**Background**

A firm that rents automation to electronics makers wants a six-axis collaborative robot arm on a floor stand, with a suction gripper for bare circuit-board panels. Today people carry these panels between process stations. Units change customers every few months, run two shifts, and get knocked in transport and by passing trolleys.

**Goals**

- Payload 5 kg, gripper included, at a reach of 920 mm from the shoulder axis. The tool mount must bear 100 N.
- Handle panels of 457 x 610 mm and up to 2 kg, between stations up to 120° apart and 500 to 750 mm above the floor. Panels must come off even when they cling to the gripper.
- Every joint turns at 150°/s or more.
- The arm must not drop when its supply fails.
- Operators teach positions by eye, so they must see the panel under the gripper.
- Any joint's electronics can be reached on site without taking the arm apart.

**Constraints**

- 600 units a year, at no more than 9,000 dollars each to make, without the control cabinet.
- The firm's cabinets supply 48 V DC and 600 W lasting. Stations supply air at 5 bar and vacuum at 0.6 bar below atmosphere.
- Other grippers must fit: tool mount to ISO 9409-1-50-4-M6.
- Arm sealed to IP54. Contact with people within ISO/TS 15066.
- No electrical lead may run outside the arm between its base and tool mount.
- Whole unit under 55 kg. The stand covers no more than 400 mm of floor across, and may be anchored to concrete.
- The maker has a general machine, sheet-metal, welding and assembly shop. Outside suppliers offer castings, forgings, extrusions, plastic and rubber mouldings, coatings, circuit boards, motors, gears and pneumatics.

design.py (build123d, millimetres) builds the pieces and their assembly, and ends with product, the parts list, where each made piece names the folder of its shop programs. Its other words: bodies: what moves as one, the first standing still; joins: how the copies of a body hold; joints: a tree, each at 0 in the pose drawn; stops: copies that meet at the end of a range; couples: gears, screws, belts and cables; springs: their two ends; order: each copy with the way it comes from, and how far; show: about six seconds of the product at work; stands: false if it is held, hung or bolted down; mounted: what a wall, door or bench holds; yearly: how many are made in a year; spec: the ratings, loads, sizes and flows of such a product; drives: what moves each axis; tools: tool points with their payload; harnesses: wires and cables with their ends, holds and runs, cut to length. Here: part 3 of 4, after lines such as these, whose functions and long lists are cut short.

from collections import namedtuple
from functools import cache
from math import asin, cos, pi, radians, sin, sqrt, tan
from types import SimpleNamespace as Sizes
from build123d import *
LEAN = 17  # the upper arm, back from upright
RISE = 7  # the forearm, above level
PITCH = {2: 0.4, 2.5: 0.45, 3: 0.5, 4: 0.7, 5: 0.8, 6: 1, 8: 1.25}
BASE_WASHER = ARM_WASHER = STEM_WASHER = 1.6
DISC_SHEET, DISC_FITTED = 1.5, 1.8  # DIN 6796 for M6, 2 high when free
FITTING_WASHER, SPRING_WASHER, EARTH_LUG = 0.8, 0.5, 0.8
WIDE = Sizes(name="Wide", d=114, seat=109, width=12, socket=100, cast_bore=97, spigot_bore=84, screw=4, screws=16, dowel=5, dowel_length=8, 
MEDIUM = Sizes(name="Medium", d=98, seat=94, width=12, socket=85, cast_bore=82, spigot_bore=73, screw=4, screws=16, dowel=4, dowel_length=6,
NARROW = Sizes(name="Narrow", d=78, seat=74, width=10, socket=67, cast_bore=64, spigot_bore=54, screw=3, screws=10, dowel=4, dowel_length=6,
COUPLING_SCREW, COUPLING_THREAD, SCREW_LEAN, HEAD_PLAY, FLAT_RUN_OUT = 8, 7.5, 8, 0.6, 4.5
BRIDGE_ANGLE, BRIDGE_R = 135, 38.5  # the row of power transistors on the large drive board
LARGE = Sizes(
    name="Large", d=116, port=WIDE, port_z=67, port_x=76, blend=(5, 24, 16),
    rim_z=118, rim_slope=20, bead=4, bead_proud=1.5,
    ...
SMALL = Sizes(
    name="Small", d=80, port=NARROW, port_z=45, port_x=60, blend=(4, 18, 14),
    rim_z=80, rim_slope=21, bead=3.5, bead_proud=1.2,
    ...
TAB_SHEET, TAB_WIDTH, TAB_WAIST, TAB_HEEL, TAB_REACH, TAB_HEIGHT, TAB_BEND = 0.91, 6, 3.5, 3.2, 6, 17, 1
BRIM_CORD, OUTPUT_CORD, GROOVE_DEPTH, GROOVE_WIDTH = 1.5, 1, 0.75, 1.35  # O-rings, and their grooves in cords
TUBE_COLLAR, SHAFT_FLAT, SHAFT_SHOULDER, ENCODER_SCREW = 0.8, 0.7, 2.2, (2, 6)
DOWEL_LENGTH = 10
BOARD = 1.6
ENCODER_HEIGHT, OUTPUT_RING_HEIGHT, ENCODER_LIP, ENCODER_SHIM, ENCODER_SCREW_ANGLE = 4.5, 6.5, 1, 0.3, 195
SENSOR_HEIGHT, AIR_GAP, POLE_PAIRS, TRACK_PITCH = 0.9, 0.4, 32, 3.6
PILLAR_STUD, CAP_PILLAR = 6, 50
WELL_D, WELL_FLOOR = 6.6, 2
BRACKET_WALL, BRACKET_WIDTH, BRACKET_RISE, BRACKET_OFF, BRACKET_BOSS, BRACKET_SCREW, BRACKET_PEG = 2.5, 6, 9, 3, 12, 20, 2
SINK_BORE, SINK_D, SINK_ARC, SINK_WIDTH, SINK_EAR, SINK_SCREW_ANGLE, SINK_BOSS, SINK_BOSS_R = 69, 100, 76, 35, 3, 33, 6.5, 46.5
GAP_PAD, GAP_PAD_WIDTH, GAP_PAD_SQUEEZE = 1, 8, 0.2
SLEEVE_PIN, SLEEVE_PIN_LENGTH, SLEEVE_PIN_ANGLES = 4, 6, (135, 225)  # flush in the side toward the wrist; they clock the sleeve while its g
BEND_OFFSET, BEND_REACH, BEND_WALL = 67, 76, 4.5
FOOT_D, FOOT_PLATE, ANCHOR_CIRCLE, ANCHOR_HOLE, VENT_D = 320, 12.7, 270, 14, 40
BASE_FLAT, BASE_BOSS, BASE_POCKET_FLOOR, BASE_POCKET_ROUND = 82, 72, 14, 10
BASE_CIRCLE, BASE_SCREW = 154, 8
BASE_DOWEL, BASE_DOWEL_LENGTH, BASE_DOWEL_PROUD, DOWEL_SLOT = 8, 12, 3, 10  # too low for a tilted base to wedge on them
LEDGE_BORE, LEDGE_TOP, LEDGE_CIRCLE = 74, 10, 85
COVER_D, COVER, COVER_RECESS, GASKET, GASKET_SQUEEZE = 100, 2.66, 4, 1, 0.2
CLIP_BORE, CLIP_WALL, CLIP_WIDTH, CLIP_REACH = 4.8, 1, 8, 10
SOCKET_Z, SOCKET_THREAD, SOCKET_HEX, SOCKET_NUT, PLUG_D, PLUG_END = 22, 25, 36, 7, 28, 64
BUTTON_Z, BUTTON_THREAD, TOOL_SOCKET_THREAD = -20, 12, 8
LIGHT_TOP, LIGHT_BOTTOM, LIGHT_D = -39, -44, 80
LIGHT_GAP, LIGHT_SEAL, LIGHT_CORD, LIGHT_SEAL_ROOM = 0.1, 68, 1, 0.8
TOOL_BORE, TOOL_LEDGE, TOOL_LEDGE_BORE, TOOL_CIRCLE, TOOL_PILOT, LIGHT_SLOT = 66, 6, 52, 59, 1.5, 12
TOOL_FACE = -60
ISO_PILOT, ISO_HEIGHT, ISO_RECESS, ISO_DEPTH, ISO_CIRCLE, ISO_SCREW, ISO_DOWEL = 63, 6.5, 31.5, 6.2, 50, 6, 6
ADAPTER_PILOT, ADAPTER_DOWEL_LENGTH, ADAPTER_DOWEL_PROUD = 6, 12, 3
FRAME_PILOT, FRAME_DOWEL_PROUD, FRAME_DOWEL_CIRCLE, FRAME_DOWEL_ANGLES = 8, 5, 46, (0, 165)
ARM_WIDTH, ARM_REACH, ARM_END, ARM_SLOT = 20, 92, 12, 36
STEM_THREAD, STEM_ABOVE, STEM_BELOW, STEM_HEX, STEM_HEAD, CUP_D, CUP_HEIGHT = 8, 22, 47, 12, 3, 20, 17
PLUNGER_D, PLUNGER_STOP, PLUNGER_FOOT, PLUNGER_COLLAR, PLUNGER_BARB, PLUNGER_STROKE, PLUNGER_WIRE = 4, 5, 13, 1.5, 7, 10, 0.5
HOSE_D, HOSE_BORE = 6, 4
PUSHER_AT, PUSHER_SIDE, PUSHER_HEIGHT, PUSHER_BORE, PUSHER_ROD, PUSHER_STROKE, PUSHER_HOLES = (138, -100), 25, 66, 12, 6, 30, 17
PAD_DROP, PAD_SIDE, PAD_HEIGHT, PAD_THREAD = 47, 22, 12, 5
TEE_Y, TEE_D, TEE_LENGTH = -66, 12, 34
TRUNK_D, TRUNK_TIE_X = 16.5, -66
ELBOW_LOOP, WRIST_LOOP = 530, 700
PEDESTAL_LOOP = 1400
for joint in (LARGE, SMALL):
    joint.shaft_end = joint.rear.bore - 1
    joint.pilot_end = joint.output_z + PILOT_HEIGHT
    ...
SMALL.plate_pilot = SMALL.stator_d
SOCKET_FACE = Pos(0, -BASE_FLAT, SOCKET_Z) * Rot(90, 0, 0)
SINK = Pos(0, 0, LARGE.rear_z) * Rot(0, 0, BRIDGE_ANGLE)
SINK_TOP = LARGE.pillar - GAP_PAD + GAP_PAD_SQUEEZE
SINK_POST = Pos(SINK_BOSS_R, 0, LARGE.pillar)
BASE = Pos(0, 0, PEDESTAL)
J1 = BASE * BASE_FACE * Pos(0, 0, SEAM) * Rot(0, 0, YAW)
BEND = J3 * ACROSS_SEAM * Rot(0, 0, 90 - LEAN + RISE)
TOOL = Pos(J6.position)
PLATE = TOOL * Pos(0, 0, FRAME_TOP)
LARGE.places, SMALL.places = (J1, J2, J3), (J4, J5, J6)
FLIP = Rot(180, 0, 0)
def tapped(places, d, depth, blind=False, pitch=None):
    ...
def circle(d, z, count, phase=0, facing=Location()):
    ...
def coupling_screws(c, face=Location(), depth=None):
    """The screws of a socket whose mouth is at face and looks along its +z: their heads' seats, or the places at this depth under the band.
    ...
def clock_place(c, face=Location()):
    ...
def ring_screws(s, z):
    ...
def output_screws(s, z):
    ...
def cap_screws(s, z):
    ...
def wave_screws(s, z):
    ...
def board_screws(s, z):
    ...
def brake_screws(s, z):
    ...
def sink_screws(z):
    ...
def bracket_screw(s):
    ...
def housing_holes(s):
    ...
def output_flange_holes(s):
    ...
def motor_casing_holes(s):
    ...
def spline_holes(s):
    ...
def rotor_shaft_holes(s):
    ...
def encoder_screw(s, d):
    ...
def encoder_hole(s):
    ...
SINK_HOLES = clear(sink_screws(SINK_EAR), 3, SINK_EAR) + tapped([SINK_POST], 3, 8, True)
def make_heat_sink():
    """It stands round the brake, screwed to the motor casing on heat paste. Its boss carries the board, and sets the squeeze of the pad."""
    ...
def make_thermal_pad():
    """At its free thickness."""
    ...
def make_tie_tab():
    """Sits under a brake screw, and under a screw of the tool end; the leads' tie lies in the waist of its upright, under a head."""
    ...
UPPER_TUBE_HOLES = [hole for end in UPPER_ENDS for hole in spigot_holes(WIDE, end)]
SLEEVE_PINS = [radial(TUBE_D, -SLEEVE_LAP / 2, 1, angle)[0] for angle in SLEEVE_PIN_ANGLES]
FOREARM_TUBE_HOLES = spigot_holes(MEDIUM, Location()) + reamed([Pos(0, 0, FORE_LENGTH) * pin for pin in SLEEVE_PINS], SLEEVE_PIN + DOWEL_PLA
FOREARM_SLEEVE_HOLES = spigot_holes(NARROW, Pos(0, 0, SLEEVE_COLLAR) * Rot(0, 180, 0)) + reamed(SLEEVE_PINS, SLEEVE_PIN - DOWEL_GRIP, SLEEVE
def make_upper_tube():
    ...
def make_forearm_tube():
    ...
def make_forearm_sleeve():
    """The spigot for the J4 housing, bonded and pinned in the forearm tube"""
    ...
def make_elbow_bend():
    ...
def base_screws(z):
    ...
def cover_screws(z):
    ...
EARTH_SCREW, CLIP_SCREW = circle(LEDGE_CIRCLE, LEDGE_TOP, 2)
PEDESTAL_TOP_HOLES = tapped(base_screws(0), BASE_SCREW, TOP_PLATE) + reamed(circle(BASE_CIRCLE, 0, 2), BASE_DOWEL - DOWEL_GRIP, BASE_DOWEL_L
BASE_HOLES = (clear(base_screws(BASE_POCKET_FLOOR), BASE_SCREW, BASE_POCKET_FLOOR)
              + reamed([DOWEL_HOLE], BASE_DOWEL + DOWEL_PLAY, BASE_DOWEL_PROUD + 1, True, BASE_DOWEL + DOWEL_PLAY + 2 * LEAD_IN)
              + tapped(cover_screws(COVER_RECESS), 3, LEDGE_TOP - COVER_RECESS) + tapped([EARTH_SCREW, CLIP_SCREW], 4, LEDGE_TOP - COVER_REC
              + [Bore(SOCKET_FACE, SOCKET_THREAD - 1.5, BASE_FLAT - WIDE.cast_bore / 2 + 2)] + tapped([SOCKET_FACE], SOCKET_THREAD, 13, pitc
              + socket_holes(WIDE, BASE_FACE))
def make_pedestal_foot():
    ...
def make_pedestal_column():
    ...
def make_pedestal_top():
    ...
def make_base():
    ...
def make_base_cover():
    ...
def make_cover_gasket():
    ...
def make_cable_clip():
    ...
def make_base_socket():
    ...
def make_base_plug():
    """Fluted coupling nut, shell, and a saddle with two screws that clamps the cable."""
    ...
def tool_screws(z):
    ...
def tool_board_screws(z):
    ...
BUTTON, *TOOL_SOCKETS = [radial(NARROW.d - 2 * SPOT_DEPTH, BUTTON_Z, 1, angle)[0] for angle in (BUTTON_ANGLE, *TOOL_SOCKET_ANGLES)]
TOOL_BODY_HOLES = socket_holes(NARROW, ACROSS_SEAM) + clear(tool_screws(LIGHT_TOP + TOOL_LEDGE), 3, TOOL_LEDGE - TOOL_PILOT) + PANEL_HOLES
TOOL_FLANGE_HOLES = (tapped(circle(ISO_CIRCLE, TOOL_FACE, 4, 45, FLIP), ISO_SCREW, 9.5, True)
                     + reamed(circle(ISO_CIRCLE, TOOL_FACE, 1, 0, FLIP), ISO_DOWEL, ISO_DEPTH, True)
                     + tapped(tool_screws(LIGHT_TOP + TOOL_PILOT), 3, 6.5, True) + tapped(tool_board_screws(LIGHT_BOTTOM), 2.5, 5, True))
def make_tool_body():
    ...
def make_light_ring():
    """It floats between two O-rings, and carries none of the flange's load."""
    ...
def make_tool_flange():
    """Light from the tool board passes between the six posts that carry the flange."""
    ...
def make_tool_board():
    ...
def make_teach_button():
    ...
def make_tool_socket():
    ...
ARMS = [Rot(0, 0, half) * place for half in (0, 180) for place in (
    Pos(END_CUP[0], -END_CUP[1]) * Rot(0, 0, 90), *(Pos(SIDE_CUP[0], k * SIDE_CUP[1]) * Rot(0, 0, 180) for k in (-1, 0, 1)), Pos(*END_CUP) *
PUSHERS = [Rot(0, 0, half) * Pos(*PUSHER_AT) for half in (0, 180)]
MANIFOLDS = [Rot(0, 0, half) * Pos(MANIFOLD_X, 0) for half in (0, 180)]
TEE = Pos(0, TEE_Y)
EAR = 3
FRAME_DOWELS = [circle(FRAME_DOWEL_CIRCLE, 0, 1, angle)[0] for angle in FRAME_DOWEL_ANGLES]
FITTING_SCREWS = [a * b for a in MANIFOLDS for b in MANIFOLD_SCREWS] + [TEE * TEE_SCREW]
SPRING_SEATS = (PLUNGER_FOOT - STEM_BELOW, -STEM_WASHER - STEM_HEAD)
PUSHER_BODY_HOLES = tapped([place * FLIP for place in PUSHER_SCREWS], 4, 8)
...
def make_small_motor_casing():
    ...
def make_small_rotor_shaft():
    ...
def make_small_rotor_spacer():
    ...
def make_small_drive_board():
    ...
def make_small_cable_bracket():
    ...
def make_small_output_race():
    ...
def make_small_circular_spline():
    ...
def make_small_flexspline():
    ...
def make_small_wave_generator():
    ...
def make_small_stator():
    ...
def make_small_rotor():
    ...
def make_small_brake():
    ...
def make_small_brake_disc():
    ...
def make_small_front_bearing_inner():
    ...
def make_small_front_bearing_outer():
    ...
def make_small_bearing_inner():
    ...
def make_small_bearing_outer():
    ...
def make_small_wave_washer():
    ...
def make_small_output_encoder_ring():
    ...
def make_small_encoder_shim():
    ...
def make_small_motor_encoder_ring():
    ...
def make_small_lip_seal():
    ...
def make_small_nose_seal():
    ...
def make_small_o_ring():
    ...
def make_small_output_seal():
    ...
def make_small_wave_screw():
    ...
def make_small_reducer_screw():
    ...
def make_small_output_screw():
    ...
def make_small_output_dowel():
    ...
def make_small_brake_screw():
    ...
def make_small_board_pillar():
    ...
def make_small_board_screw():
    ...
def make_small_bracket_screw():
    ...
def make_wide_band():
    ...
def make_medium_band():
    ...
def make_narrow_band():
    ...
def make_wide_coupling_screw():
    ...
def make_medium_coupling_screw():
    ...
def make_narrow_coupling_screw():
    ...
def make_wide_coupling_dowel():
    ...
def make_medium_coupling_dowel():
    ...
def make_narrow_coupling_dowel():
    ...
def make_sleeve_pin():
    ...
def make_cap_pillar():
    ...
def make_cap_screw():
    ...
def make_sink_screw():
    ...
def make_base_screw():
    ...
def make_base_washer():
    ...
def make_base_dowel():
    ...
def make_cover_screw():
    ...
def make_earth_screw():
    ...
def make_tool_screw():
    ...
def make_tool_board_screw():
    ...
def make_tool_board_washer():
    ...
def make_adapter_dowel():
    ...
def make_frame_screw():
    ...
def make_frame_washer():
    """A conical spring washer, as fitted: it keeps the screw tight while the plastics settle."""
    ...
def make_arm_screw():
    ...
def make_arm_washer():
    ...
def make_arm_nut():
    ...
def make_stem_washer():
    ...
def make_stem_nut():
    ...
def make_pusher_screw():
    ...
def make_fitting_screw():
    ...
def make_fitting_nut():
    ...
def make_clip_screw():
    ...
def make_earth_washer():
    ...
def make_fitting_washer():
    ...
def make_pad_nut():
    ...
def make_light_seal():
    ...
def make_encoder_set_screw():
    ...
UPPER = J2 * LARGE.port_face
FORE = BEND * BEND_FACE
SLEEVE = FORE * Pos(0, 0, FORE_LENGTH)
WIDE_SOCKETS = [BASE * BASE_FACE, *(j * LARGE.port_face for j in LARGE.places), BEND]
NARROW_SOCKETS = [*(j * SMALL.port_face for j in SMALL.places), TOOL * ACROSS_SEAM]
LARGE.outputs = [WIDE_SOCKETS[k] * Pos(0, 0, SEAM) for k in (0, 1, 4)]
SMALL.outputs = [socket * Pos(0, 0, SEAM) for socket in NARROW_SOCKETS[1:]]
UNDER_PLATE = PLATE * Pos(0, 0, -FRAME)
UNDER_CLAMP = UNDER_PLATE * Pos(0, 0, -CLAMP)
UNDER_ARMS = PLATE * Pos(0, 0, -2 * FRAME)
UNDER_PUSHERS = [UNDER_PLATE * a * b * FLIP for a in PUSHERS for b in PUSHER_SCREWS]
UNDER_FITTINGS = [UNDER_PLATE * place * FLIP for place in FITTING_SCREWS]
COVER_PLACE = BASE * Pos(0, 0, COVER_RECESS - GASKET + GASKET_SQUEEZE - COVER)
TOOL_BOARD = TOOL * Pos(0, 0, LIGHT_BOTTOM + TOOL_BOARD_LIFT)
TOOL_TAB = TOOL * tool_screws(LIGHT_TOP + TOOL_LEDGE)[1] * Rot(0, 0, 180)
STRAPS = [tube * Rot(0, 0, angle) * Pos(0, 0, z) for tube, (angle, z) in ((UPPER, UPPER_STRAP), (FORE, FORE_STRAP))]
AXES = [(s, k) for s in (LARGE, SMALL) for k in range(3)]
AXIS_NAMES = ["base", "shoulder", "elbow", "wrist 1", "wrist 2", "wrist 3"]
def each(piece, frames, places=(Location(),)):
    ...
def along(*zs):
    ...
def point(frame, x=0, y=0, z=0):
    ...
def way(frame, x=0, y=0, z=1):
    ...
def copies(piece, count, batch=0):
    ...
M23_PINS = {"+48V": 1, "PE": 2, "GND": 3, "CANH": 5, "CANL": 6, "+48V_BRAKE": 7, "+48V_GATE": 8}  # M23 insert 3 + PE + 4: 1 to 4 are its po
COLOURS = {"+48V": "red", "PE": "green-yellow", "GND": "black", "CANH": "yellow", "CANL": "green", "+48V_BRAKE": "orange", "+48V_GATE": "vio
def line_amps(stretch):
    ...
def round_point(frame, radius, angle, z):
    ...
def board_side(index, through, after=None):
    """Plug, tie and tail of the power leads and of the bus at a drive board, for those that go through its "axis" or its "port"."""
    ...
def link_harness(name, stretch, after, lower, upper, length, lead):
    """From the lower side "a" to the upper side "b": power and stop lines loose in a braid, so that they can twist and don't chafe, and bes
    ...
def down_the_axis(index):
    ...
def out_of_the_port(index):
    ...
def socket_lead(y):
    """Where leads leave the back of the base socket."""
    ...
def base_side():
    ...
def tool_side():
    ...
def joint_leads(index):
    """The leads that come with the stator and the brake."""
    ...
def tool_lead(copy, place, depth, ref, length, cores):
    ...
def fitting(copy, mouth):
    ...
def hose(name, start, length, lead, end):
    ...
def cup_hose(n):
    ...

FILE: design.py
def air_trunk():
    """Four vacuum hoses and one for pressure, tied outside the arm, with a slack loop at the pedestal, the elbow and the wrist.

    The wrist loop follows the wrists through SOFT_LIMITS. It is too short for their full turns, which only the bare flange has.
    """
    ends = {f"vacuum {n + 1}": fitting(f"Manifold-{n // 2 + 1}", PLATE * inlet) for n, inlet in enumerate(MANIFOLD_INLETS)} | {"pressure": fitting("Air tee-1", TEE_PORTS[0])}
    stretches = [
        ["valves", 590, [-30, -245, 130], [-10, -222, 320], [12, -208, 425], "plug"],
        ["plug", PEDESTAL_LOOP, [62, -108, 485], [125, -80, 434], [148, -40, 358], [145, 10, 285], [115, 70, 235],
         [60, 180, 205], [35, 270, 320], [20, 170, 540], [10, 135, 680], "upper"],
        ["upper", ELBOW_LOOP, [80, 140, 800], [140, 50, 830], [110, -45, 905], [55, -62, 960], "fore"],
        ["fore", WRIST_LOOP, [-120, -130, 1075], [-200, -165, 1130], [-290, -185, 1145], [-364, -185, 1130], [-440, -180, 1075],
         [-485, -170, 1013], [-505, -162, 945], "split"]]
    branches = [("plate", 160, [(-20, -82, 5), (28, -84, 5), (46, -62, 7)], "vacuum 1"), ("split", 292, [(-90, -45, 4), (-90, 45, 4), (-40, 76, 4), (35, 70, 6)], "vacuum 2"),
                ("split", 85, [], "vacuum 3"), ("split", 202, [(-82, -45, 4), (-83, 42, 4), (-64, 64, 6)], "vacuum 4"), ("plate", 49, [], "pressure"), ("split", 49, [], "plate")]
    return {
        "name": "Air hoses", "ends": {"valves": {"by": "open", "at": [-55, -360, TRUNK_D / 2], "out": [0, 1, 0]}, **ends},
        "holds": {"plug": {"tie": "Base plug-1", "at": point(BASE * SOCKET_FACE, (PLUG_D + TRUNK_D) / 2, 0, PLUG_END - 8), "along": [0, 1, 0.2]},
                  **{name: {"by": f"Hose strap-{n + 1}", "at": point(STRAPS[n] * STRAP_EYE), "along": way(STRAPS[n] * STRAP_EYE)} for n, name in enumerate(("upper", "fore"))},
                  "split": {"at": point(PLATE, TRUNK_TIE_X - 42, TEE_Y - 3, 26), "along": [1, 0, -1.4]},
                  "plate": {"tie": "Frame plate-1", "at": point(PLATE, TRUNK_TIE_X, TEE_Y, HOSE_D), "along": [1, 0, 0]}},
        "runs": [*({"via": via, "cover": "white ties"} for via in stretches),
                 *([start, length, *(point(PLATE, *p) for p in lead), end] for start, length, lead, end in branches)],
        "cables": [{"kind": f"clear PU hose {HOSE_D}x{HOSE_BORE}", "d": HOSE_D, "from": "valves", "to": end} for end in ends]}


TEE_PORTS = [PLATE * TEE * Pos(0, 0, TEE_D / 2 + 1) * Rot(0, angle, 0) * Pos(0, 0, TEE_LENGTH / 2) for angle in (-90, 90, 0)]
PUSHER_PORTS = [PLATE * place * Pos(-PUSHER_SIDE / 2 - 10, 0, PUSHER_HEIGHT - 8) * Rot(0, -90, 0) for place in PUSHERS]
HARNESSES = [
    {"name": "Earth lead", "after": "Earth screw-1",
     "ends": {"socket": socket_lead(-6), "stud": {"on": "Earth screw-1", "by": "ring M4", "at": point(BASE * EARTH_SCREW), "out": [-1, 0, 0], "row": [0, 0, 1]}},
     "runs": [["socket", 90, point(BASE, 5, -20, LEDGE_TOP + 4), "stud"]], "wires": [["PE", f"socket.{M23_PINS['PE']}", "stud.1", "1.5 mm2 green-yellow"]]},
    link_harness("Base", 0, "Clip screw-1", base_side(), board_side(0, "axis", "@shoulder pair"), 304,
                 [round_point(BASE, radius, angle, z) for radius, angle, z in ((31, 130, 20), (30, 70, 30), (30, 10, 34), (22, -50, 28), (8, -80, 32))] + down_the_axis(0)[::-1]),
    # A harness is laid through its joint's port on the bench, before the board goes on; its other end is passed through the next link while that is offered up.
    link_harness("Shoulder", 1, "@base motor", board_side(0, "port"), board_side(1, "axis", "@base joint"), 324,
                 [round_point(J1, LARGE.lead_gap, angle, z) for angle, z in ((12, 108), (40, 104), (58, 88), (46, 71), (18, 67))] + down_the_axis(1)[::-1]),
    link_harness("Upper arm", 2, "@shoulder motor", board_side(1, "port"), board_side(2, "port", "@elbow joint"), 500,
                 out_of_the_port(1) + out_of_the_port(2)[::-1]),
    link_harness("Forearm", 3, "@wrist 1 motor", board_side(2, "axis", "@whole forearm"), board_side(3, "port"), 629,
                 [*down_the_axis(2), point(BEND, 18, 0, 18 - BEND_OFFSET), point(FORE), *out_of_the_port(3)[::-1]]),
    *(link_harness(f"Wrist {n}", n + 3, f"@wrist {n + 1} motor", board_side(n + 2, "axis", f"@wrist {n + 1} joint"), board_side(n + 3, "port"), 183,
                   down_the_axis(n + 2) + out_of_the_port(n + 3)[1::-1]) for n in (1, 2)),
    # It is plugged and tied in the open tool end, and then passed up through wrist 3.
    link_harness("Tool", 6, "Tool socket-2", board_side(5, "axis", "@tool end"), tool_side(), 187,
                 [*down_the_axis(5), point(TOOL, -12, 1, -16), point(TOOL, -22, 10, -24), point(TOOL, -12, 20, -29)]),
    *(lead for index in range(len(AXES)) for lead in joint_leads(index)),
    tool_lead("Teach button-1", BUTTON, 11, "J3", 26, [("TEACH", "white"), ("GND", "black")]),
    *(tool_lead(f"Tool socket-{n}", place, 9, f"J{n + 3}", 26, [(f"+24V_TOOL{n}", "brown"), (f"IN{n}", "white"), ("GND", "blue"), (f"OUT{n}", "black")])
      for n, place in enumerate(TOOL_SOCKETS, 1)),
    {"name": "Arm cable",
     "ends": {"plug": {"on": "Base socket-1", "drawn": "Base plug-1", "by": "M23 8", "at": point(BASE * SOCKET_FACE, z=PLUG_END), "out": [0, -1, 0]},
              "cabinet": {"by": "open", "at": [-90, -360, 7], "out": [0, 1, 0]}},
     "runs": [["plug", 595, [-9, -205, 424], [-35, -218, 320], [-68, -245, 130], "cabinet"]],
     "cables": [{"kind": "3x2.5 + 4x0.25 screened robot cable, signals in twisted pairs", "d": 12, "from": "cabinet", "to": "plug",
                 "cores": [[net, str(pin), str(pin), f"{COLOURS[net]} {2.5 if pin <= 4 else 0.25} mm2", line_amps(0)[net]] for net, pin in M23_PINS.items()]}]},
    air_trunk(),
    *(cup_hose(n) for n in range(len(ARMS))),
    hose("Right pusher hose", fitting("Air tee-1", TEE_PORTS[1]), 135, [point(PLATE, 55, TEE_Y - 2, 7)], fitting("Pusher body-1", PUSHER_PORTS[0])),
    hose("Left pusher hose", fitting("Air tee-1", TEE_PORTS[2]), 250, [point(PLATE, -30, -60, 52), point(PLATE, -65, 0, 50), point(PLATE, -75, 75, 56)],
         fitting("Pusher body-2", PUSHER_PORTS[1]))]


def brake_screw_seats(s):
    """The first brake screw also holds the tie tab."""
    return [place * Pos(0, 0, TAB_SHEET * (n == 0)) for n, place in enumerate(brake_screws(s, s.brake_top))]


def tool_screw_seats():
    """The second tool screw also holds a tie tab."""
    return [place * Pos(0, 0, TAB_SHEET * (n == 1)) for n, place in enumerate(tool_screws(LIGHT_TOP + TOOL_LEDGE))]


def dowel_seat(c, face=Location()):
    return clock_place(c, face) * Pos(0, 0, -c.dowel_depth)


if __name__ == "__main__":
    assembly = Compound(children=[
        Location() * make_pedestal_foot(),  # Pedestal foot-1
        Pos(0, 0, FOOT_PLATE) * make_pedestal_column(),  # Pedestal column-1
        BASE * make_pedestal_top(),  # Pedestal top-1
        BASE * make_base(),  # Base-1
        COVER_PLACE * make_base_cover(),  # Base cover-1
        COVER_PLACE * Pos(0, 0, COVER) * make_cover_gasket(),  # Cover gasket-1
        *each(make_cover_screw(), [COVER_PLACE], cover_screws(0)),  # Cover screw
        BASE * EARTH_SCREW * Pos(0, 0, EARTH_LUG) * make_earth_washer(),  # Earth washer-1
        BASE * EARTH_SCREW * Pos(0, 0, EARTH_LUG + SPRING_WASHER) * make_earth_screw(),  # Earth screw-1
        BASE * CLIP_SCREW * make_cable_clip(),  # Cable clip-1
        BASE * CLIP_SCREW * Pos(0, 0, 2 * CLIP_WALL) * make_clip_screw(),  # Clip screw-1
        BASE * SOCKET_FACE * make_base_socket(),  # Base socket-1
        BASE * SOCKET_FACE * make_base_plug(),  # Base plug-1
        *each(make_base_dowel(), [BASE], circle(BASE_CIRCLE, BASE_DOWEL_PROUD - BASE_DOWEL_LENGTH, 2)),  # Base dowel
        *each(make_base_washer(), [BASE], base_screws(BASE_POCKET_FLOOR)),  # Base washer
        *each(make_base_screw(), [BASE], base_screws(BASE_POCKET_FLOOR + BASE_WASHER)),  # Base screw
        *each(make_large_housing(), LARGE.places),  # Large housing
        *each(make_large_cap(), LARGE.places),  # Large cap
        *each(make_large_cap_bead(), LARGE.places, [LARGE.rim]),  # Large cap bead
        *each(make_large_slide_ring(), LARGE.places),  # Large slide ring
        *each(make_large_output_flange(), LARGE.outputs),  # Large output flange
        *each(make_large_cable_tube(), LARGE.places, [Rot(0, 0, ENCODER_SCREW_ANGLE)]),  # Large cable tube
        *each(make_large_output_dowel(), LARGE.outputs, circle(LARGE.output_circle, LARGE.output_z - DOWEL_LENGTH / 2, 1)),  # Large output dowel
        *each(make_large_output_screw(), LARGE.outputs, output_screws(LARGE, LARGE.flange_z)),  # Large output screw
        *each(make_large_flexspline(), LARGE.places),  # Large flexspline
        *each(make_large_output_race(), LARGE.places),  # Large output race
        *each(make_large_circular_spline(), LARGE.outputs),  # Large circular spline
        *each(make_large_wave_generator(), LARGE.places),  # Large wave generator
        *each(make_large_wave_screw(), LARGE.places, wave_screws(LARGE, LARGE.wave_seat_z)),  # Large wave screw
        *each(make_large_reducer_screw(), LARGE.places, ring_screws(LARGE, LARGE.race_z)),  # Large reducer screw
        *each(make_large_o_ring(), LARGE.places, along(LARGE.plate_z - GROOVE_DEPTH * BRIM_CORD / 2)),  # Large O ring
        *each(make_large_output_seal(), LARGE.places, along(LARGE.output_z + GROOVE_DEPTH * OUTPUT_CORD / 2)),  # Large output seal
        *each(make_large_bearing_plate(), LARGE.places),  # Large bearing plate
        *each(make_large_lip_seal(), LARGE.places, along(LARGE.seal_z)),  # Large lip seal
        *each(make_large_nose_seal(), LARGE.places, [Pos(0, 0, LARGE.pilot_end) * FLIP]),  # Large nose seal
        *each(make_large_front_bearing_inner(), LARGE.places, along(LARGE.front_bearing_z)),  # Large front bearing inner
        *each(make_large_front_bearing_outer(), LARGE.places, along(LARGE.front_bearing_z)),  # Large front bearing outer

        *each(make_large_bearing_inner(), LARGE.places, along(LARGE.rear_bearing_z)),  # Large bearing inner
        *each(make_large_bearing_outer(), LARGE.places, along(LARGE.rear_bearing_z)),  # Large bearing outer
        *each(make_large_wave_washer(), LARGE.places, along(LARGE.rear_bearing_z + LARGE.rear.width)),  # Large wave washer
        *each(make_large_motor_casing(), LARGE.places),  # Large motor casing
        *each(make_large_stator(), LARGE.places),  # Large stator
        *each(make_large_rotor(), LARGE.places),  # Large rotor
        *each(make_large_rotor_shaft(), LARGE.places),  # Large rotor shaft
        *each(make_large_rotor_spacer(), LARGE.places, [Pos(0, 0, LARGE.plate_end) * FLIP]),  # Large rotor spacer
        *each(make_large_brake(), LARGE.places),  # Large brake
        *each(make_large_brake_disc(), LARGE.places),  # Large brake disc
        *each(make_large_brake_screw(), LARGE.places, brake_screw_seats(LARGE)),  # Large brake screw
        *each(make_large_motor_encoder_ring(), LARGE.places, along(LARGE.motor_ring_z)),  # Large motor encoder ring
        *each(make_large_encoder_shim(), LARGE.places, along(LARGE.tube_end)),  # Large encoder shim
        *each(make_large_output_encoder_ring(), LARGE.places),  # Large output encoder ring
        *each(make_large_board_pillar(), LARGE.places, board_screws(LARGE, LARGE.rear_z)),  # Large board pillar
        *each(make_large_drive_board(), LARGE.places, along(LARGE.board_z)),  # Large drive board
        *each(make_large_cable_bracket(), LARGE.places, [LARGE.bracket]),  # Large cable bracket
        *each(make_large_board_screw(), LARGE.places, board_screws(LARGE, LARGE.board_top)[::2]),  # Large board screw
        *each(make_large_bracket_screw(), LARGE.places, [LARGE.bracket * bracket_screw(LARGE)]),  # Large bracket screw
        *each(make_heat_sink(), LARGE.places, [SINK]),  # Heat sink
        *each(make_thermal_pad(), LARGE.places, [SINK * Pos(BRIDGE_R, 0, SINK_TOP)]),  # Thermal pad
        *each(make_sink_screw(), [place * SINK for place in LARGE.places], [*sink_screws(SINK_EAR), SINK_POST * Pos(0, 0, BOARD)]),  # Sink screw
        *each(make_small_housing(), SMALL.places),  # Small housing
        *each(make_small_cap(), SMALL.places),  # Small cap
        *each(make_small_cap_bead(), SMALL.places, [SMALL.rim]),  # Small cap bead
        *each(make_small_slide_ring(), SMALL.places),  # Small slide ring
        *each(make_small_output_flange(), SMALL.outputs),  # Small output flange
        *each(make_small_cable_tube(), SMALL.places, [Rot(0, 0, ENCODER_SCREW_ANGLE)]),  # Small cable tube
        *each(make_small_output_dowel(), SMALL.outputs, circle(SMALL.output_circle, SMALL.output_z - DOWEL_LENGTH / 2, 1)),  # Small output dowel
        *each(make_small_output_screw(), SMALL.outputs, output_screws(SMALL, SMALL.flange_z)),  # Small output screw
        *each(make_small_flexspline(), SMALL.places),  # Small flexspline
        *each(make_small_output_race(), SMALL.places),  # Small output race
        *each(make_small_circular_spline(), SMALL.outputs),  # Small circular spline
        *each(make_small_wave_generator(), SMALL.places),  # Small wave generator
        *each(make_small_wave_screw(), SMALL.places, wave_screws(SMALL, SMALL.wave_seat_z)),  # Small wave screw
        *each(make_small_reducer_screw(), SMALL.places, ring_screws(SMALL, SMALL.race_z)),  # Small reducer screw
        *each(make_small_o_ring(), SMALL.places, along(SMALL.plate_z - GROOVE_DEPTH * BRIM_CORD / 2)),  # Small O ring
        *each(make_small_output_seal(), SMALL.places, along(SMALL.output_z + GROOVE_DEPTH * OUTPUT_CORD / 2)),  # Small output seal
        *each(make_small_bearing_plate(), SMALL.places),  # Small bearing plate
        *each(make_small_lip_seal(), SMALL.places, along(SMALL.seal_z)),  # Small lip seal
        *each(make_small_nose_seal(), SMALL.places, [Pos(0, 0, SMALL.pilot_end) * FLIP]),  # Small nose seal
        *each(make_small_front_bearing_inner(), SMALL.places, along(SMALL.front_bearing_z)),  # Small front bearing inner
        *each(make_small_front_bearing_outer(), SMALL.places, along(SMALL.front_bearing_z)),  # Small front bearing outer
        *each(make_small_bearing_inner(), SMALL.places, along(SMALL.rear_bearing_z)),  # Small bearing inner
        *each(make_small_bearing_outer(), SMALL.places, along(SMALL.rear_bearing_z)),  # Small bearing outer
        *each(make_small_wave_washer(), SMALL.places, along(SMALL.rear_bearing_z + SMALL.rear.width)),  # Small wave washer
        *each(make_small_motor_casing(), SMALL.places),  # Small motor casing
        *each(make_small_stator(), SMALL.places),  # Small stator
        *each(make_small_rotor(), SMALL.places),  # Small rotor
        *each(make_small_rotor_shaft(), SMALL.places),  # Small rotor shaft
        *each(make_small_rotor_spacer(), SMALL.places, [Pos(0, 0, SMALL.plate_end) * FLIP]),  # Small rotor spacer
        *each(make_small_brake(), SMALL.places),  # Small brake
        *each(make_small_brake_disc(), SMALL.places),  # Small brake disc
        *each(make_small_brake_screw(), SMALL.places, brake_screw_seats(SMALL)),  # Small brake screw
        *each(make_small_motor_encoder_ring(), SMALL.places, along(SMALL.motor_ring_z)),  # Small motor encoder ring
        *each(make_small_encoder_shim(), SMALL.places, along(SMALL.tube_end)),  # Small encoder shim
        *each(make_small_output_encoder_ring(), SMALL.places),  # Small output encoder ring
        *each(make_small_board_pillar(), SMALL.places, board_screws(SMALL, SMALL.rear_z)),  # Small board pillar
        *each(make_small_drive_board(), SMALL.places, along(SMALL.board_z)),  # Small drive board
        *each(make_small_cable_bracket(), SMALL.places, [SMALL.bracket]),  # Small cable bracket
        *each(make_small_board_screw(), SMALL.places, board_screws(SMALL, SMALL.board_top)[::2]),  # Small board screw
        *each(make_small_bracket_screw(), SMALL.places, [SMALL.bracket * bracket_screw(SMALL)]),  # Small bracket screw
        *each(make_encoder_set_screw(), [s.places[k] * encoder_screw(s, s.tube + 2 * (ENCODER_SCREW[1] - s.tube_flat))[0] for s, k in AXES]),  # Encoder set screw
        *each(make_tie_tab(), [s.places[k] * brake_screws(s, s.brake_top)[0] for s, k in AXES]),  # Tie tab
        TOOL_TAB * make_tie_tab(),  # Tie tab-7
        *each(make_cap_pillar(), [s.places[k] * place for s, k in AXES for place in cap_screws(s, s.boss_z)]),  # Cap pillar
        *each(make_cap_screw(), [s.places[k] * place for s, k in AXES for place in cap_screws(s, s.well_z + WELL_FLOOR)]),  # Cap screw
        UPPER * make_upper_tube(),  # Upper tube-1
        BEND * make_elbow_bend(),  # Elbow bend-1
        FORE * make_forearm_tube(),  # Forearm tube-1
        SLEEVE * make_forearm_sleeve(),  # Forearm sleeve-1
        *each(make_sleeve_pin(), [SLEEVE * pin for pin in SLEEVE_PINS], along(-SLEEVE_PIN_LENGTH)),  # Sleeve pin
        *each(make_hose_strap(), STRAPS),  # Hose strap
        *each(make_wide_band(), WIDE_SOCKETS),  # Wide band
        FORE * make_medium_band(),  # Medium band-1
        *each(make_narrow_band(), NARROW_SOCKETS),  # Narrow band
        *each(make_wide_coupling_screw(), WIDE_SOCKETS, coupling_screws(WIDE)),  # Wide coupling screw
        *each(make_medium_coupling_screw(), coupling_screws(MEDIUM, FORE)),  # Medium coupling screw
        *each(make_narrow_coupling_screw(), NARROW_SOCKETS, coupling_screws(NARROW)),  # Narrow coupling screw
        *each(make_wide_coupling_dowel(), WIDE_SOCKETS, [dowel_seat(WIDE)]),  # Wide coupling dowel
        dowel_seat(MEDIUM, FORE) * make_medium_coupling_dowel(),  # Medium coupling dowel-1
        *each(make_narrow_coupling_dowel(), NARROW_SOCKETS, [dowel_seat(NARROW)]),  # Narrow coupling dowel
        TOOL * make_tool_body(),  # Tool body-1
        TOOL * make_light_ring(),  # Light ring-1
        *each(make_light_seal(), [TOOL], along(LIGHT_BOTTOM + LIGHT_SEAL_ROOM / 2, LIGHT_TOP - LIGHT_SEAL_ROOM / 2)),  # Light seal
        TOOL * make_tool_flange(),  # Tool flange-1
        *each(make_tool_screw(), [TOOL], tool_screw_seats()),  # Tool screw
        TOOL_BOARD * make_tool_board(),  # Tool board-1
        *each(make_tool_board_washer(), [TOOL], tool_board_screws(LIGHT_BOTTOM)),  # Tool board washer
        *each(make_tool_board_screw(), [TOOL_BOARD], tool_board_screws(BOARD)),  # Tool board screw
        TOOL * BUTTON * make_teach_button(),  # Teach button-1
        *each(make_tool_socket(), [TOOL], TOOL_SOCKETS),  # Tool socket
        TOOL * Pos(0, 0, TOOL_FACE) * make_adapter(),  # Adapter-1
        *each(make_adapter_dowel(), [TOOL], circle(ISO_CIRCLE, TOOL_FACE + ADAPTER_DOWEL_PROUD - ADAPTER_DOWEL_LENGTH, 1)),  # Adapter dowel
        *each(make_adapter_dowel(), [PLATE * Pos(0, 0, -FRAME_DOWEL_PROUD)], FRAME_DOWELS),  # Adapter dowel
        UNDER_PLATE * make_frame_plate(),  # Frame plate-1
        UNDER_CLAMP * make_clamp_ring(),  # Clamp ring-1
        *each(make_frame_washer(), [UNDER_CLAMP], circle(ISO_CIRCLE, 0, 4, 45, FLIP)),  # Frame washer
        *each(make_frame_screw(), [UNDER_CLAMP], circle(ISO_CIRCLE, -DISC_FITTED, 4, 45, FLIP)),  # Frame screw
        *each(make_cup_arm(), [UNDER_ARMS], ARMS),  # Cup arm
        *each(make_arm_screw(), [PLATE * arm for arm in ARMS], [Pos(ARM_REACH, 0, ARM_WASHER)]),  # Arm screw
        *each(make_arm_washer(), [UNDER_ARMS * arm for arm in ARMS], [Pos(ARM_REACH, 0) * FLIP]),  # Arm washer
        *each(make_arm_washer(), [PLATE * arm for arm in ARMS], [Pos(ARM_REACH, 0)]),  # Arm washer
        *each(make_arm_nut(), [UNDER_ARMS * arm for arm in ARMS], [Pos(ARM_REACH, 0, -ARM_WASHER) * FLIP]),  # Arm nut
        *each(make_suction_stem(), [UNDER_ARMS], ARMS),  # Suction stem
        *each(make_suction_plunger(), [UNDER_ARMS], ARMS),  # Suction plunger
        *each(make_plunger_spring(), [UNDER_ARMS * Pos(0, 0, SPRING_SEATS[0])], ARMS),  # Plunger spring
        *each(make_stem_washer(), [UNDER_ARMS * Pos(0, 0, -STEM_WASHER), UNDER_PLATE], ARMS),  # Stem washer
        *each(make_stem_nut(), [UNDER_PLATE * Pos(0, 0, STEM_WASHER)], ARMS),  # Stem nut
        *each(make_suction_cup(), [UNDER_ARMS * Pos(0, 0, -STEM_BELOW)], ARMS),  # Suction cup
        *each(make_pusher_body(), [PLATE], PUSHERS),  # Pusher body
        *each(make_pusher_rod(), [PLATE], PUSHERS),  # Pusher rod
        *each(make_pusher_pad(), [PLATE * Pos(0, 0, -PAD_DROP - PAD_HEIGHT)], PUSHERS),  # Pusher pad
        *each(make_pad_nut(), [PLATE * Pos(0, 0, -PAD_DROP)], PUSHERS),  # Pad nut
        *each(make_fitting_washer(), UNDER_PUSHERS + UNDER_FITTINGS),  # Fitting washer
        *each(make_pusher_screw(), UNDER_PUSHERS, along(FITTING_WASHER)),  # Pusher screw
        *each(make_manifold(), [PLATE], MANIFOLDS),  # Manifold
        PLATE * TEE * make_air_tee(),  # Air tee-1
        *each(make_fitting_screw(), [PLATE * Pos(0, 0, EAR)], FITTING_SCREWS),  # Fitting screw
        *each(make_fitting_nut(), UNDER_FITTINGS, along(FITTING_WASHER)),  # Fitting nut
    ])


# ================================================================ product
GREY = "#a9b2b8"
MOTOR_RPM = 3000


def threads(holes):
    return [{"male": False, "d": h.d, "pitch": h.pitch, "from": point(h.place), "to": point(h.place, z=-h.depth)} for h in holes if h.kind == "tap"]


def stud(d, z0, z1, pitch=None):
    return [{"male": True, "d": d, "pitch": pitch or PITCH[d], "from": [0, 0, z0], "to": [0, 0, z1]}]


def made(name, material, finish, holes=()):
    return {name: {"folder": name.lower().replace(" ", "_"), "material": material, "finish": finish, **({"threads": threads(holes)} if holes else {})}}


def unit(name, finish, material, grams, **more):
    return {"bought": name, "finish": finish, "material": material, "grams": grams, **more}


def bought_pillar(d, length):
    return unit(f"hexagon pillar M{d} x {length}, male-female", "brass", "brass", round((d + 2) ** 2 * length / 140, 1),
                threads=stud(d, 0, -PILLAR_STUD) + threads(tapped([Pos(0, 0, length)], d, 8)))


def joint_pieces(s, size, moment, motor, brake_torque, bearings, grams):
    n = s.name
    reducer = f"strain wave reducer unit size {size}-100, hat type, high-torque, hollow, with sealed crossed roller bearing for {moment} N m of tilt"
    front = "thin ball bearing {}, {} x {} x {}".format(bearings[0], *s.front)
    encoder = f"magnetic nonius encoder ring {s.encoder_d} x {{}}, {POLE_PAIRS} and {POLE_PAIRS - 1} pole pairs, {s.pole} mm poles, on a steel carrier"
    holding = f"spring-applied brake {brake_torque} N m, 48 V 6 W, engaging within 35 ms"
    return {
        **made(f"{n} housing", "aluminium A356", f"{GREY} paint", housing_holes(s)),
        **made(f"{n} cap", "PC-ABS", f"{GREY} plastic"),
        **made(f"{n} cap bead", "rubber NBR", "#c0c7cb rubber"),
        **made(f"{n} slide ring", "PTFE", "dark grey plastic"),
        **made(f"{n} output flange", "aluminium 7075-T6", "aluminium", output_flange_holes(s)),
        **made(f"{n} cable tube", "aluminium 7075-T6", "aluminium"),
        **made(f"{n} bearing plate", "aluminium 6061-T6", "aluminium"),
        **made(f"{n} motor casing", "aluminium 6061-T6", "aluminium", motor_casing_holes(s)),
        **made(f"{n} rotor shaft", "alloy steel 42CrMo4", "blackened steel", rotor_shaft_holes(s)),
        **made(f"{n} rotor spacer", "aluminium 6061-T6", "aluminium"),
        **made(f"{n} drive board", "FR4", "green plastic"),
        **made(f"{n} cable bracket", "PA6-GF30", "black plastic"),
        f"{n} output race": unit(reducer, "steel", "steel", grams["race"]),
        f"{n} circular spline": unit(reducer, "blackened steel", "steel", grams["spline"], threads=threads(spline_holes(s))),
        f"{n} flexspline": unit(reducer, "steel", "steel", grams["hat"]),
        f"{n} wave generator": unit(reducer, "steel", "steel", grams["wave"]),
        f"{n} stator": unit(motor, "copper", "steel", grams["stator"]),
        f"{n} rotor": unit(motor, "steel", "steel", grams["rotor"]),
        f"{n} brake": unit(holding, "blackened steel", "steel", grams["brake"]),
        f"{n} brake disc": unit(holding, "steel", "steel", grams["disc"]),
        f"{n} front bearing inner": unit(front, "steel", "steel", grams["bearing"] / 2),
        f"{n} front bearing outer": unit(front, "steel", "steel", grams["bearing"] / 2),
        f"{n} bearing inner": {"bought": f"BEARING {bearings[1]}"},
        f"{n} bearing outer": {"bought": f"BEARING {bearings[1]}"},
        f"{n} wave washer": unit(f"wave washer for a {s.rear.d} mm bearing, 2 mm free", "steel", "spring steel", round(s.rear.d**2 / 2100, 1), flexible=True),
        f"{n} lip seal": unit("shaft seal {} x {} x {}".format(*s.seal), "black rubber", "rubber NBR", 2),
        f"{n} nose seal": unit("shaft seal {} x {} x {}".format(*s.nose_seal), "black rubber", "rubber NBR", 2),
        f"{n} O ring": {"bought": f"ORING {s.brim_seal}x{BRIM_CORD}"},
        f"{n} output seal": {"bought": f"ORING {s.output_pilot}x{OUTPUT_CORD}"},
        f"{n} motor encoder ring": unit(encoder.format(s.shaft_end), "blackened steel", "steel", grams["rings"][0]),
        f"{n} output encoder ring": unit(encoder.format(s.tube), "blackened steel", "steel", grams["rings"][1], threads=threads(encoder_hole(s))),
        f"{n} encoder shim": unit(f"shim washer {s.tube_bore} x {s.tube} x {ENCODER_SHIM}, from a set in steps of 0.1", "stainless steel", "stainless steel", 0.1),
        f"{n} wave screw": {"bought": f"ISO4762 M{s.wave_screw}x{s.wave_length}"},
        f"{n} reducer screw": {"bought": f"ISO4762 M{s.ring_screw}x{s.ring_length}"},
        f"{n} output screw": {"bought": f"ISO4762 M{s.output_screw}x{s.output_length}"},
        f"{n} output dowel": {"bought": f"ISO2338 {s.dowel}x{DOWEL_LENGTH}"},
        f"{n} brake screw": {"bought": f"ISO4762 M{s.rear_screw}x{s.brake_length}"},
        f"{n} board screw": {"bought": f"ISO4762 M{s.rear_screw}x8"},
        f"{n} bracket screw": {"bought": f"ISO4762 M{s.rear_screw}x{BRACKET_SCREW}"},
        f"{n} board pillar": bought_pillar(s.rear_screw, s.pillar)}


CYLINDER = f"compact air cylinder {PUSHER_BORE} x {PUSHER_STROKE}, spring return, with push-in fitting"
# The acrylic bears 10 MPa for good. The frame screws (3 N m, thread locker in the flange) put 5.5 MPa on it, the lock nuts of the arms (1.4 N m) and stems (2 N m) 9 MPa.
CUP_HOLDER = f"sprung suction cup holder M{STEM_THREAD}, {PLUNGER_STROKE} mm stroke, 1 to 3 N, with a barb for {HOSE_D} x {HOSE_BORE} hose"
PIECES = {
    **made("Pedestal foot", "mild steel S235", "#5c605c paint"),
    **made("Pedestal column", "mild steel S235", "#5c605c paint"),
    **made("Pedestal top", "mild steel S235", "#5c605c paint", PEDESTAL_TOP_HOLES),
    **made("Base", "aluminium A356", f"{GREY} paint", BASE_HOLES),
    **made("Base cover", "aluminium 5052-H32", "aluminium"),
    **made("Cover gasket", "rubber NBR", "black rubber"),
    **joint_pieces(LARGE, 25, 258, f"frameless motor {LARGE.stator_d} x {LARGE.stack}, 48 V 550 W, 1.75 N m at 10 A, {MOTOR_RPM} rpm, with a 10k thermistor in the winding", 2, (6806, 6805),
                   dict(race=560, spline=440, hat=130, wave=180, stator=725, rotor=255, brake=280, disc=50, bearing=24, rings=(18, 33))),
    **joint_pieces(SMALL, 14, 74, f"frameless motor 50 x 13, 48 V 95 W, 0.3 N m at 1.8 A, {MOTOR_RPM} rpm", 0.5, (6704, 6803),
                   dict(race=190, spline=135, hat=50, wave=35, stator=125, rotor=40, brake=95, disc=20, bearing=6, rings=(17, 29))),
    **made("Heat sink", "aluminium 6061-T6", "aluminium", SINK_HOLES),
    **made("Tie tab", "stainless steel 304", "stainless steel"),
    **made("Upper tube", "aluminium 6061-T6", "aluminium", UPPER_TUBE_HOLES),
    **made("Elbow bend", "aluminium A356", f"{GREY} paint"),
    **made("Forearm tube", "aluminium 6061-T6", "aluminium", FOREARM_TUBE_HOLES),
    **made("Forearm sleeve", "aluminium 7075-T6", "aluminium", FOREARM_SLEEVE_HOLES),
    **made("Wide band", "rubber NBR", f"{GREY} rubber"),
    **made("Medium band", "rubber NBR", f"{GREY} rubber"),
    **made("Narrow band", "rubber NBR", f"{GREY} rubber"),
    **made("Tool body", "aluminium 6061-T6", "#1b2140 anodised", TOOL_BODY_HOLES),
    **made("Light ring", "PC", "#8fb0ff translucent plastic"),
    **made("Tool flange", "aluminium 6061-T6", "#1b2140 anodised", TOOL_FLANGE_HOLES),
    **made("Tool board", "FR4", "green plastic"),
    **made("Adapter", "phenolic laminate", "#8d7d58 plastic"),
    **made("Frame plate", "acrylic", "#8fb8a4 translucent plastic"),
    **made("Clamp ring", "aluminium 5052-H32", "aluminium"),
    **made("Cup arm", "acrylic", "#8fb8a4 translucent plastic"),
    **made("Pusher pad", "acrylic", "#b4c8c0 plastic", PUSHER_PAD_HOLES),
    "Encoder set screw": {"bought": f"ISO4026 M{ENCODER_SCREW[0]}x{ENCODER_SCREW[1]}"},
    "Thermal pad": unit(f"soft insulating thermal pad {SINK_WIDTH} x {GAP_PAD_WIDTH} x {GAP_PAD}, 5 W/m K, self-adhesive", "grey rubber", "silicone", 0.9),
    "Sink screw": {"bought": "ISO4762 M3x8"},
    "Cap pillar": bought_pillar(3, CAP_PILLAR),
    "Cap screw": {"bought": "ISO4762 M3x8", "finish": "blackened steel"},
    **{f"{c.name} coupling screw": {"bought": f"ISO7380 M{c.screw}x{COUPLING_SCREW}"} for c in (WIDE, MEDIUM, NARROW)},
    **{f"{c.name} coupling dowel": {"bought": f"ISO2338 {c.dowel}x{c.dowel_length}"} for c in (WIDE, MEDIUM, NARROW)},
    "Sleeve pin": {"bought": f"ISO2338 {SLEEVE_PIN}x{SLEEVE_PIN_LENGTH}"},
    "Base screw": {"bought": "ISO4762 M8x30", "finish": "zinc steel"},
    "Base washer": {"bought": "ISO7089 M8"},
    "Base dowel": {"bought": f"ISO2338 {BASE_DOWEL}x{BASE_DOWEL_LENGTH}"},
    "Cover screw": {"bought": "ISO10642 M3x8"},
    "Earth screw": {"bought": "ISO4762 M4x6"},
    "Earth washer": {"bought": "DIN137 M4"},
    "Cable clip": unit(f"nylon P-clip {CLIP_BORE} mm", "white plastic", "PA6", 0.4),
    "Clip screw": {"bought": "ISO4762 M4x6"},
    "Base socket": unit("M23 panel socket, 8 pins (3 + PE + 4), 28 A, M25 x 1.5, with sealing ring and leads", "blackened steel", "brass", 70,
                        threads=stud(SOCKET_THREAD, 0, -10, 1.5) + stud(23, SOCKET_NUT, SOCKET_NUT + 14, 1)),
    "Base plug": unit("M23 cable plug, 8 pins (3 + PE + 4), 28 A, with saddle clamp", "nickel", "brass", 110,
                      threads=threads(tapped([Pos(0, 0, SOCKET_NUT + 2) * FLIP], 23, 12, pitch=1))),
    "Light seal": {"bought": f"ORING {LIGHT_SEAL}x{LIGHT_CORD}"},
    "Tool screw": {"bought": "ISO4762 M3x10"},
    "Tool board screw": {"bought": "ISO4762 M2.5x6"},
    "Tool board washer": {"bought": "NYLON M2.5"},
    "Teach button": unit("metal push button 12 mm, 24 V 0.1 A, with sealing ring and leads", "stainless steel", "stainless steel", 8, threads=stud(BUTTON_THREAD, 0, -11, 1)),
    "Tool socket": unit("M8 panel socket, 4 pins, with sealing ring, leads and screw cap", "nickel", "brass", 7, threads=stud(TOOL_SOCKET_THREAD, 0, -9, 1)),
    "Adapter dowel": {"bought": f"ISO2338 {ISO_DOWEL}x{ADAPTER_DOWEL_LENGTH}"},
    "Frame screw": {"bought": "ISO4762 M6x65"},
    "Frame washer": unit("conical spring washer for M6 to DIN 6796, 2 mm free", "blackened steel", "spring steel", 1.4),
    "Arm screw": {"bought": "ISO4762 M6x30"},
    "Arm washer": unit("large washer for M6 to ISO 7093, 6.4 x 18 x 1.6", "zinc steel", "steel", 2.8),
    "Arm nut": {"bought": "ISO7040 M6"},
    "Stem nut": {"bought": "ISO7040 M8"},
    "Stem washer": {"bought": "ISO7089 M8"},
    "Suction stem": unit(CUP_HOLDER, "nickel", "brass", 8, threads=stud(STEM_THREAD, 0, STEM_ABOVE)),
    "Suction plunger": unit(CUP_HOLDER, "nickel", "brass", 19),
    "Plunger spring": unit(CUP_HOLDER, "stainless steel", "stainless steel", 0.5),  # 35 long when free
    "Suction cup": unit("bellows suction cup 20 mm, antistatic", "black rubber", "rubber NBR", 2),
    "Pusher body": unit(CYLINDER, "aluminium", "aluminium", 85, threads=threads(PUSHER_BODY_HOLES)),
    "Pusher rod": unit(CYLINDER, "stainless steel", "stainless steel", 24, threads=stud(PAD_THREAD, 4 - PAD_DROP, -PAD_DROP - 2 * PAD_THREAD)),
    "Pad nut": {"bought": f"ISO4035 M{PAD_THREAD}"},
    "Pusher screw": {"bought": "ISO4762 M4x16"},
    "Manifold": unit("push-in manifold, 6 mm, two inlets and five outlets", "white plastic", "PBT", 24),
    "Hose strap": unit("double-loop nylon cable tie 4.8 x 370", "white plastic", "PA6", 2),
    "Air tee": unit("push-in tee, 6 mm, with mounting ear", "white plastic", "PBT", 7),
    "Fitting screw": {"bought": "ISO4762 M4x20"},
    "Fitting washer": {"bought": "ISO7089 M4"},
    "Fitting nut": {"bought": "ISO10511 M4"}}

LINKS = ["stand", "turret", "upper arm", "forearm", "first wrist", "second wrist", "tool"]
ON_HOUSING = {"housing": 1, "cap": 1, "cap bead": 1, "output race": 1, "flexspline": 1, "O ring": 1, "bearing plate": 1, "lip seal": 1, "front bearing outer": 1,
              "bearing outer": 1, "wave washer": 1, "motor casing": 1, "stator": 1, "brake": 1, "brake screw": 3, "board pillar": 3, "drive board": 1,
              "cable bracket": 1, "bracket screw": 1, "board screw": 2}
ON_OUTPUT = {"output flange": 1, "cable tube": 1, "output dowel": 1, "circular spline": 1, "output seal": 1, "nose seal": 1, "slide ring": 1, "output encoder ring": 1,
             "encoder shim": 1}
ON_ROTOR = {"rotor shaft": 1, "rotor": 1, "rotor spacer": 1, "wave generator": 1, "wave screw": 4, "front bearing inner": 1, "bearing inner": 1, "brake disc": 1,
            "motor encoder ring": 1}
ON_TOOL = {"Tool body": 1, "Light ring": 1, "Tool flange": 1, "Tool screw": 6, "Tool board": 1, "Tool board washer": 2, "Tool board screw": 2, "Teach button": 1,
           "Tool socket": 2, "Adapter": 1, "Adapter dowel": 3, "Frame plate": 1, "Clamp ring": 1, "Frame washer": 4, "Frame screw": 4, "Pusher body": 2, "Pusher screw": 4,
           "Manifold": 2, "Air tee": 1, "Light seal": 2, "Fitting screw": 5, "Fitting washer": 9, "Fitting nut": 5, "Arm washer": 2 * len(ARMS), "Stem washer": 2 * len(ARMS),
           **dict.fromkeys(("Cup arm", "Arm screw", "Arm nut", "Suction stem", "Plunger spring", "Stem nut"), len(ARMS))}


def coupling(c, k, socket, spigot, link):
    """The copies at coupling k of a size."""
    face = WIDE_SOCKETS[k] if c is WIDE else NARROW_SOCKETS[k] if c is NARROW else FORE
    return Sizes(band=f"{c.name} band-{k + 1}", screws=dict(zip(copies(f"{c.name} coupling screw", c.screws, k), coupling_screws(c, face))),
                 dowel=f"{c.name} coupling dowel-{k + 1}", clock=clock_place(c, face), socket=socket, spigot=spigot, link=link)


COUPLINGS = [
    coupling(WIDE, 0, "Base-1", "Large output flange-1", "stand"), coupling(WIDE, 1, "Large housing-1", "Large output flange-2", "turret"),
    coupling(WIDE, 2, "Large housing-2", "Upper tube-1", "upper arm"), coupling(WIDE, 3, "Large housing-3", "Upper tube-1", "upper arm"),
    coupling(WIDE, 4, "Elbow bend-1", "Large output flange-3", "forearm"), coupling(MEDIUM, 0, "Elbow bend-1", "Forearm tube-1", "forearm"),
    coupling(NARROW, 0, "Small housing-1", "Forearm sleeve-1", "forearm"), coupling(NARROW, 1, "Small housing-2", "Small output flange-1", "first wrist"),
    coupling(NARROW, 2, "Small housing-3", "Small output flange-2", "second wrist"), coupling(NARROW, 3, "Tool body-1", "Small output flange-3", "tool")]
ELBOW_BENT = 90 + LEAN - RISE
# The ranges of the bare arm; the controller keeps it off the pedestal, the suction frame and its own links.
RANGES = [[-360, 360], [-360, 360], [ELBOW_BENT - 165, ELBOW_BENT + 165], [-360, 360], [-360, 360], [-360, 360]]
# Set in the controller's safety configuration while the suction frame and its hoses are on; they also hold for jogging and hand guiding.
# In every pose within them the frame stays 15 or more clear of the arm, the pedestal and the floor, and the hose loops stay slack.
SOFT_LIMITS = {"base": [-20, 130], "shoulder": [-45, 10], "elbow": [-10, 40], "wrist 1": [-60, 5], "wrist 2": [-5, 15], "wrist 3": [-90, 90]}
RATIO = 101  # 202 teeth in the circular spline, round the 200 of the standing flexspline

bodies = {link: [] for link in LINKS}
bodies["upper arm"] += ["Upper tube-1", "Hose strap-1"]
bodies["forearm"] += ["Elbow bend-1", "Forearm tube-1", "Forearm sleeve-1", *copies("Sleeve pin", len(SLEEVE_PINS)), "Hose strap-2"]
bodies["tool"] += ["Tie tab-7", *(copy for piece, count in ON_TOOL.items() for copy in copies(piece, count))]

joins = [["Pedestal column-1", "Pedestal foot-1", "weld"], ["Pedestal column-1", "Pedestal top-1", "weld"],  # MAG fillet welds
         ["Forearm sleeve-1", "Forearm tube-1", "glue"], *([pin, "Forearm sleeve-1", "press"] for pin in copies("Sleeve pin", len(SLEEVE_PINS))),
         ["Hose strap-1", "Upper tube-1", "tie"], ["Hose strap-2", "Forearm tube-1", "tie"],  # ratchet ties, pulled tight
         *([pin, "Pedestal top-1", "press"] for pin in copies("Base dowel", 2)), *([pin, "Adapter-1", "press"] for pin in copies("Adapter dowel", 3)),
         *([f"Suction cup-{n + 1}", f"Suction plunger-{n + 1}", "press"] for n in range(len(ARMS)))]  # stretched over a barb
for seam in COUPLINGS:
    bodies[seam.link] += [seam.band, *seam.screws, seam.dowel]
    joins += [[seam.band, seam.socket, "press"]]  # held by its own stretch
    joins += [[seam.dowel, seam.spigot, "press"]]
joints, couples, drives, stops, springs, joint_groups = [], [], [], [], [], []


def put(names, frame, sign, travel):
    return {"put": names, "from": way(frame, z=sign), "travel": travel}


def pinned(spigot):
    return [put([seam.dowel], seam.clock, 1, 20) for seam in COUPLINGS if seam.spigot == spigot]


def joint_steps(index):
    """Shaft, bearing plate, motor cartridge and output flange are built aside, and then go into the housing."""
    (s, k), name = AXES[index], AXIS_NAMES[index]

    def of(piece, count=1):
        return copies(f"{s.name} {piece}", count, k)

    def front(names, travel=s.top):
        return put(names, s.places[k], -1, travel)

    def rear(names, travel=s.top):
        return put(names, s.places[k], 1, travel)

    *ears, post = copies("Sink screw", 3, k)
    sink = [rear(copies("Heat sink", 1, k)), rear(ears), rear(copies("Thermal pad", 1, k))] * (s is LARGE)
    return [
        {"group": f"{name} plate", "steps": [{"put": of("bearing plate")}, front(of("lip seal")), rear(of("front bearing inner") + of("front bearing outer"))]},
        {"group": f"{name} shaft", "steps": [
            {"put": of("rotor shaft")}, rear([f"@{name} plate"]), rear(of("rotor spacer")), rear(of("rotor")), rear(of("bearing inner") + of("bearing outer"))]},
        {"group": f"{name} motor", "steps": [
            {"put": of("motor casing")}, front(of("stator")), front(of("wave washer")), front([f"@{name} shaft"]), rear(of("brake") + of("brake disc")),
            rear(copies("Tie tab", 1, index)), rear(of("brake screw", 3)), rear(of("motor encoder ring")), rear(of("board pillar", 3))]},
        {"group": f"{name} output", "steps": [
            {"put": of("output flange")}, *pinned(*of("output flange")), rear(of("cable tube")), rear(of("nose seal")), rear(of("output dowel")), rear(of("output seal"))]},
        {"group": f"{name} joint", "steps": [
            {"put": of("housing")}, rear(copies("Cap pillar", 3, index)), front([f"@{name} motor"]), front(of("O ring")),
            front(of("circular spline") + of("output race") + of("flexspline")), front(of("reducer screw", s.ring_screws)),
            front(of("wave generator")), front(of("wave screw", 4)), front(of("slide ring")),
            front([f"@{name} output"]), front(of("output screw", s.output_screws)), *sink, rear(of("drive board")), rear(of("board screw", 2) + [post] * (s is LARGE)),
            rear(of("encoder shim")), rear(of("output encoder ring")),
            put(copies("Encoder set screw", 1, index), s.places[k] * encoder_screw(s, 0)[0], 1, s.d / 2), rear(of("cable bracket")), rear(of("bracket screw"))]},
        {"group": f"{name} cap", "steps": [{"put": of("cap")}, front(of("cap bead"))]}]


for index, ((s, k), name) in enumerate(zip(AXES, AXIS_NAMES)):
    housing_moves = index < 2  # J1 and J2 stand on their output flanges
    case, output, spinner = LINKS[index + housing_moves], LINKS[index + 1 - housing_moves], f"{name} rotor"
    one = {piece: f"{s.name} {piece}-{k + 1}" for piece in (*ON_HOUSING, *ON_OUTPUT, *ON_ROTOR)}
    bodies[spinner] = []
    bodies[case] += copies("Cap pillar", 3, index) + copies("Cap screw", 3, index) + copies("Tie tab", 1, index)
    bodies[case] += copies(f"{s.name} reducer screw", s.ring_screws, k)
    bodies[output] += copies(f"{s.name} output screw", s.output_screws, k) + copies("Encoder set screw", 1, index)
    for body, counts in ((case, ON_HOUSING), (output, ON_OUTPUT), (spinner, ON_ROTOR)):
        bodies[body] += [copy for piece, count in counts.items() for copy in copies(f"{s.name} {piece}", count, k)]
    line = {"type": "hinge", "at": point(s.places[k]), "axis": way(s.places[k])}
    joints += [{"name": name, "on": LINKS[index], "moves": LINKS[index + 1], "range": RANGES[index], **line}, {"name": spinner, "on": case, "moves": spinner, **line}]
    couples.append({"follows": spinner, "drive": name, "ratio": -RATIO if housing_moves else RATIO, "between": [one["wave generator"], one["circular spline"]], "unit": True})
    # The reducer's limits for mean load and repeated peak. The motors' lasting torque x 101 x 0.8 is 141 and 24 N m.
    rated, peak = (140, 204) if s is LARGE else (14, 36)
    drives.append({"joint": name, "by": [one["stator"], one["rotor"]], "rated": rated, "peak": peak, "speed": 6 * MOTOR_RPM // RATIO, "brake": True})
    joins += [[one["stator"], one["motor casing"], "press"],  # dropped into the casing at 150 C
              [one["cap bead"], one["cap"], "glue"], [one["rotor"], one["rotor shaft"], "glue"], [one["cable tube"], one["output flange"], "press"],
              [one["output dowel"], one["output flange"], "press"], [one["lip seal"], one["bearing plate"], "press"], [one["nose seal"], one["output flange"], "press"],
              [one["motor encoder ring"], one["rotor shaft"], "glue"], [one["brake disc"], one["rotor shaft"], "glue"], [one["front bearing outer"], one["bearing plate"], "glue"],
              [one["front bearing inner"], one["rotor shaft"], "press"], [one["bearing inner"], one["rotor shaft"], "press"]]
    if s is LARGE:
        bodies[case] += [f"Heat sink-{k + 1}", f"Thermal pad-{k + 1}", *copies("Sink screw", 3, k)]
        joins.append([f"Thermal pad-{k + 1}", f"Heat sink-{k + 1}", "glue"])
    joint_groups += joint_steps(index)

for n, name in enumerate(("right pusher", "left pusher"), 1):
    pair = [f"Pusher body-{n}", f"Pusher rod-{n}"]
    bodies[name] = [f"Pusher rod-{n}", f"Pusher pad-{n}", f"Pad nut-{n}"]
    # The round rod is also free to turn
    joints.append({"name": name, "type": "slide", "on": "tool", "moves": name, "at": point(PLATE * PUSHERS[n - 1]), "axis": [0, 0, -1], "range": [0, PUSHER_STROKE]})
    stops += [{"joint": name, "at": end, "between": pair} for end in (0, PUSHER_STROKE)]
    drives.append({"joint": name, "by": pair, "rated": 45, "peak": 52, "speed": 200})  # at 5 bar, less the return spring

for n, arm in enumerate(ARMS, 1):
    name, stem = f"cup {n}", UNDER_ARMS * arm
    bodies[name] = [f"Suction plunger-{n}", f"Suction cup-{n}"]
    joints.append({"name": name, "type": "slide", "on": "tool", "moves": name, "at": point(stem), "axis": [0, 0, 1], "range": [0, PLUNGER_STROKE]})
    stops += [{"joint": name, "at": end, "between": [f"Suction stem-{n}", f"Suction plunger-{n}"]} for end in (0, PLUNGER_STROKE)]
    springs.append({"copy": f"Plunger spring-{n}", "from": ["tool", point(stem, z=SPRING_SEATS[1])], "to": [name, point(stem, z=SPRING_SEATS[0])]})


def coupled(index):
    seam = COUPLINGS[index]
    return [*(put([copy], place, 1, 60) for copy, place in seam.screws.items()),
            {"put": [seam.band], "in_place": "opened"}]  # a closed ring: it waits stretched on the link, and is slid over the screws


def above(names, travel=80):
    return put(names, Location(), 1, travel)


def below(names, travel=80):
    return put(names, Location(), -1, travel)


def level(shoulder, elbow):
    return {"shoulder": shoulder, "elbow": elbow, "wrist 1": shoulder + elbow}


order = [
    {"put": ["Pedestal foot-1"]}, above(["Pedestal column-1"]), above(["Pedestal top-1"]), above(copies("Base dowel", 2)),
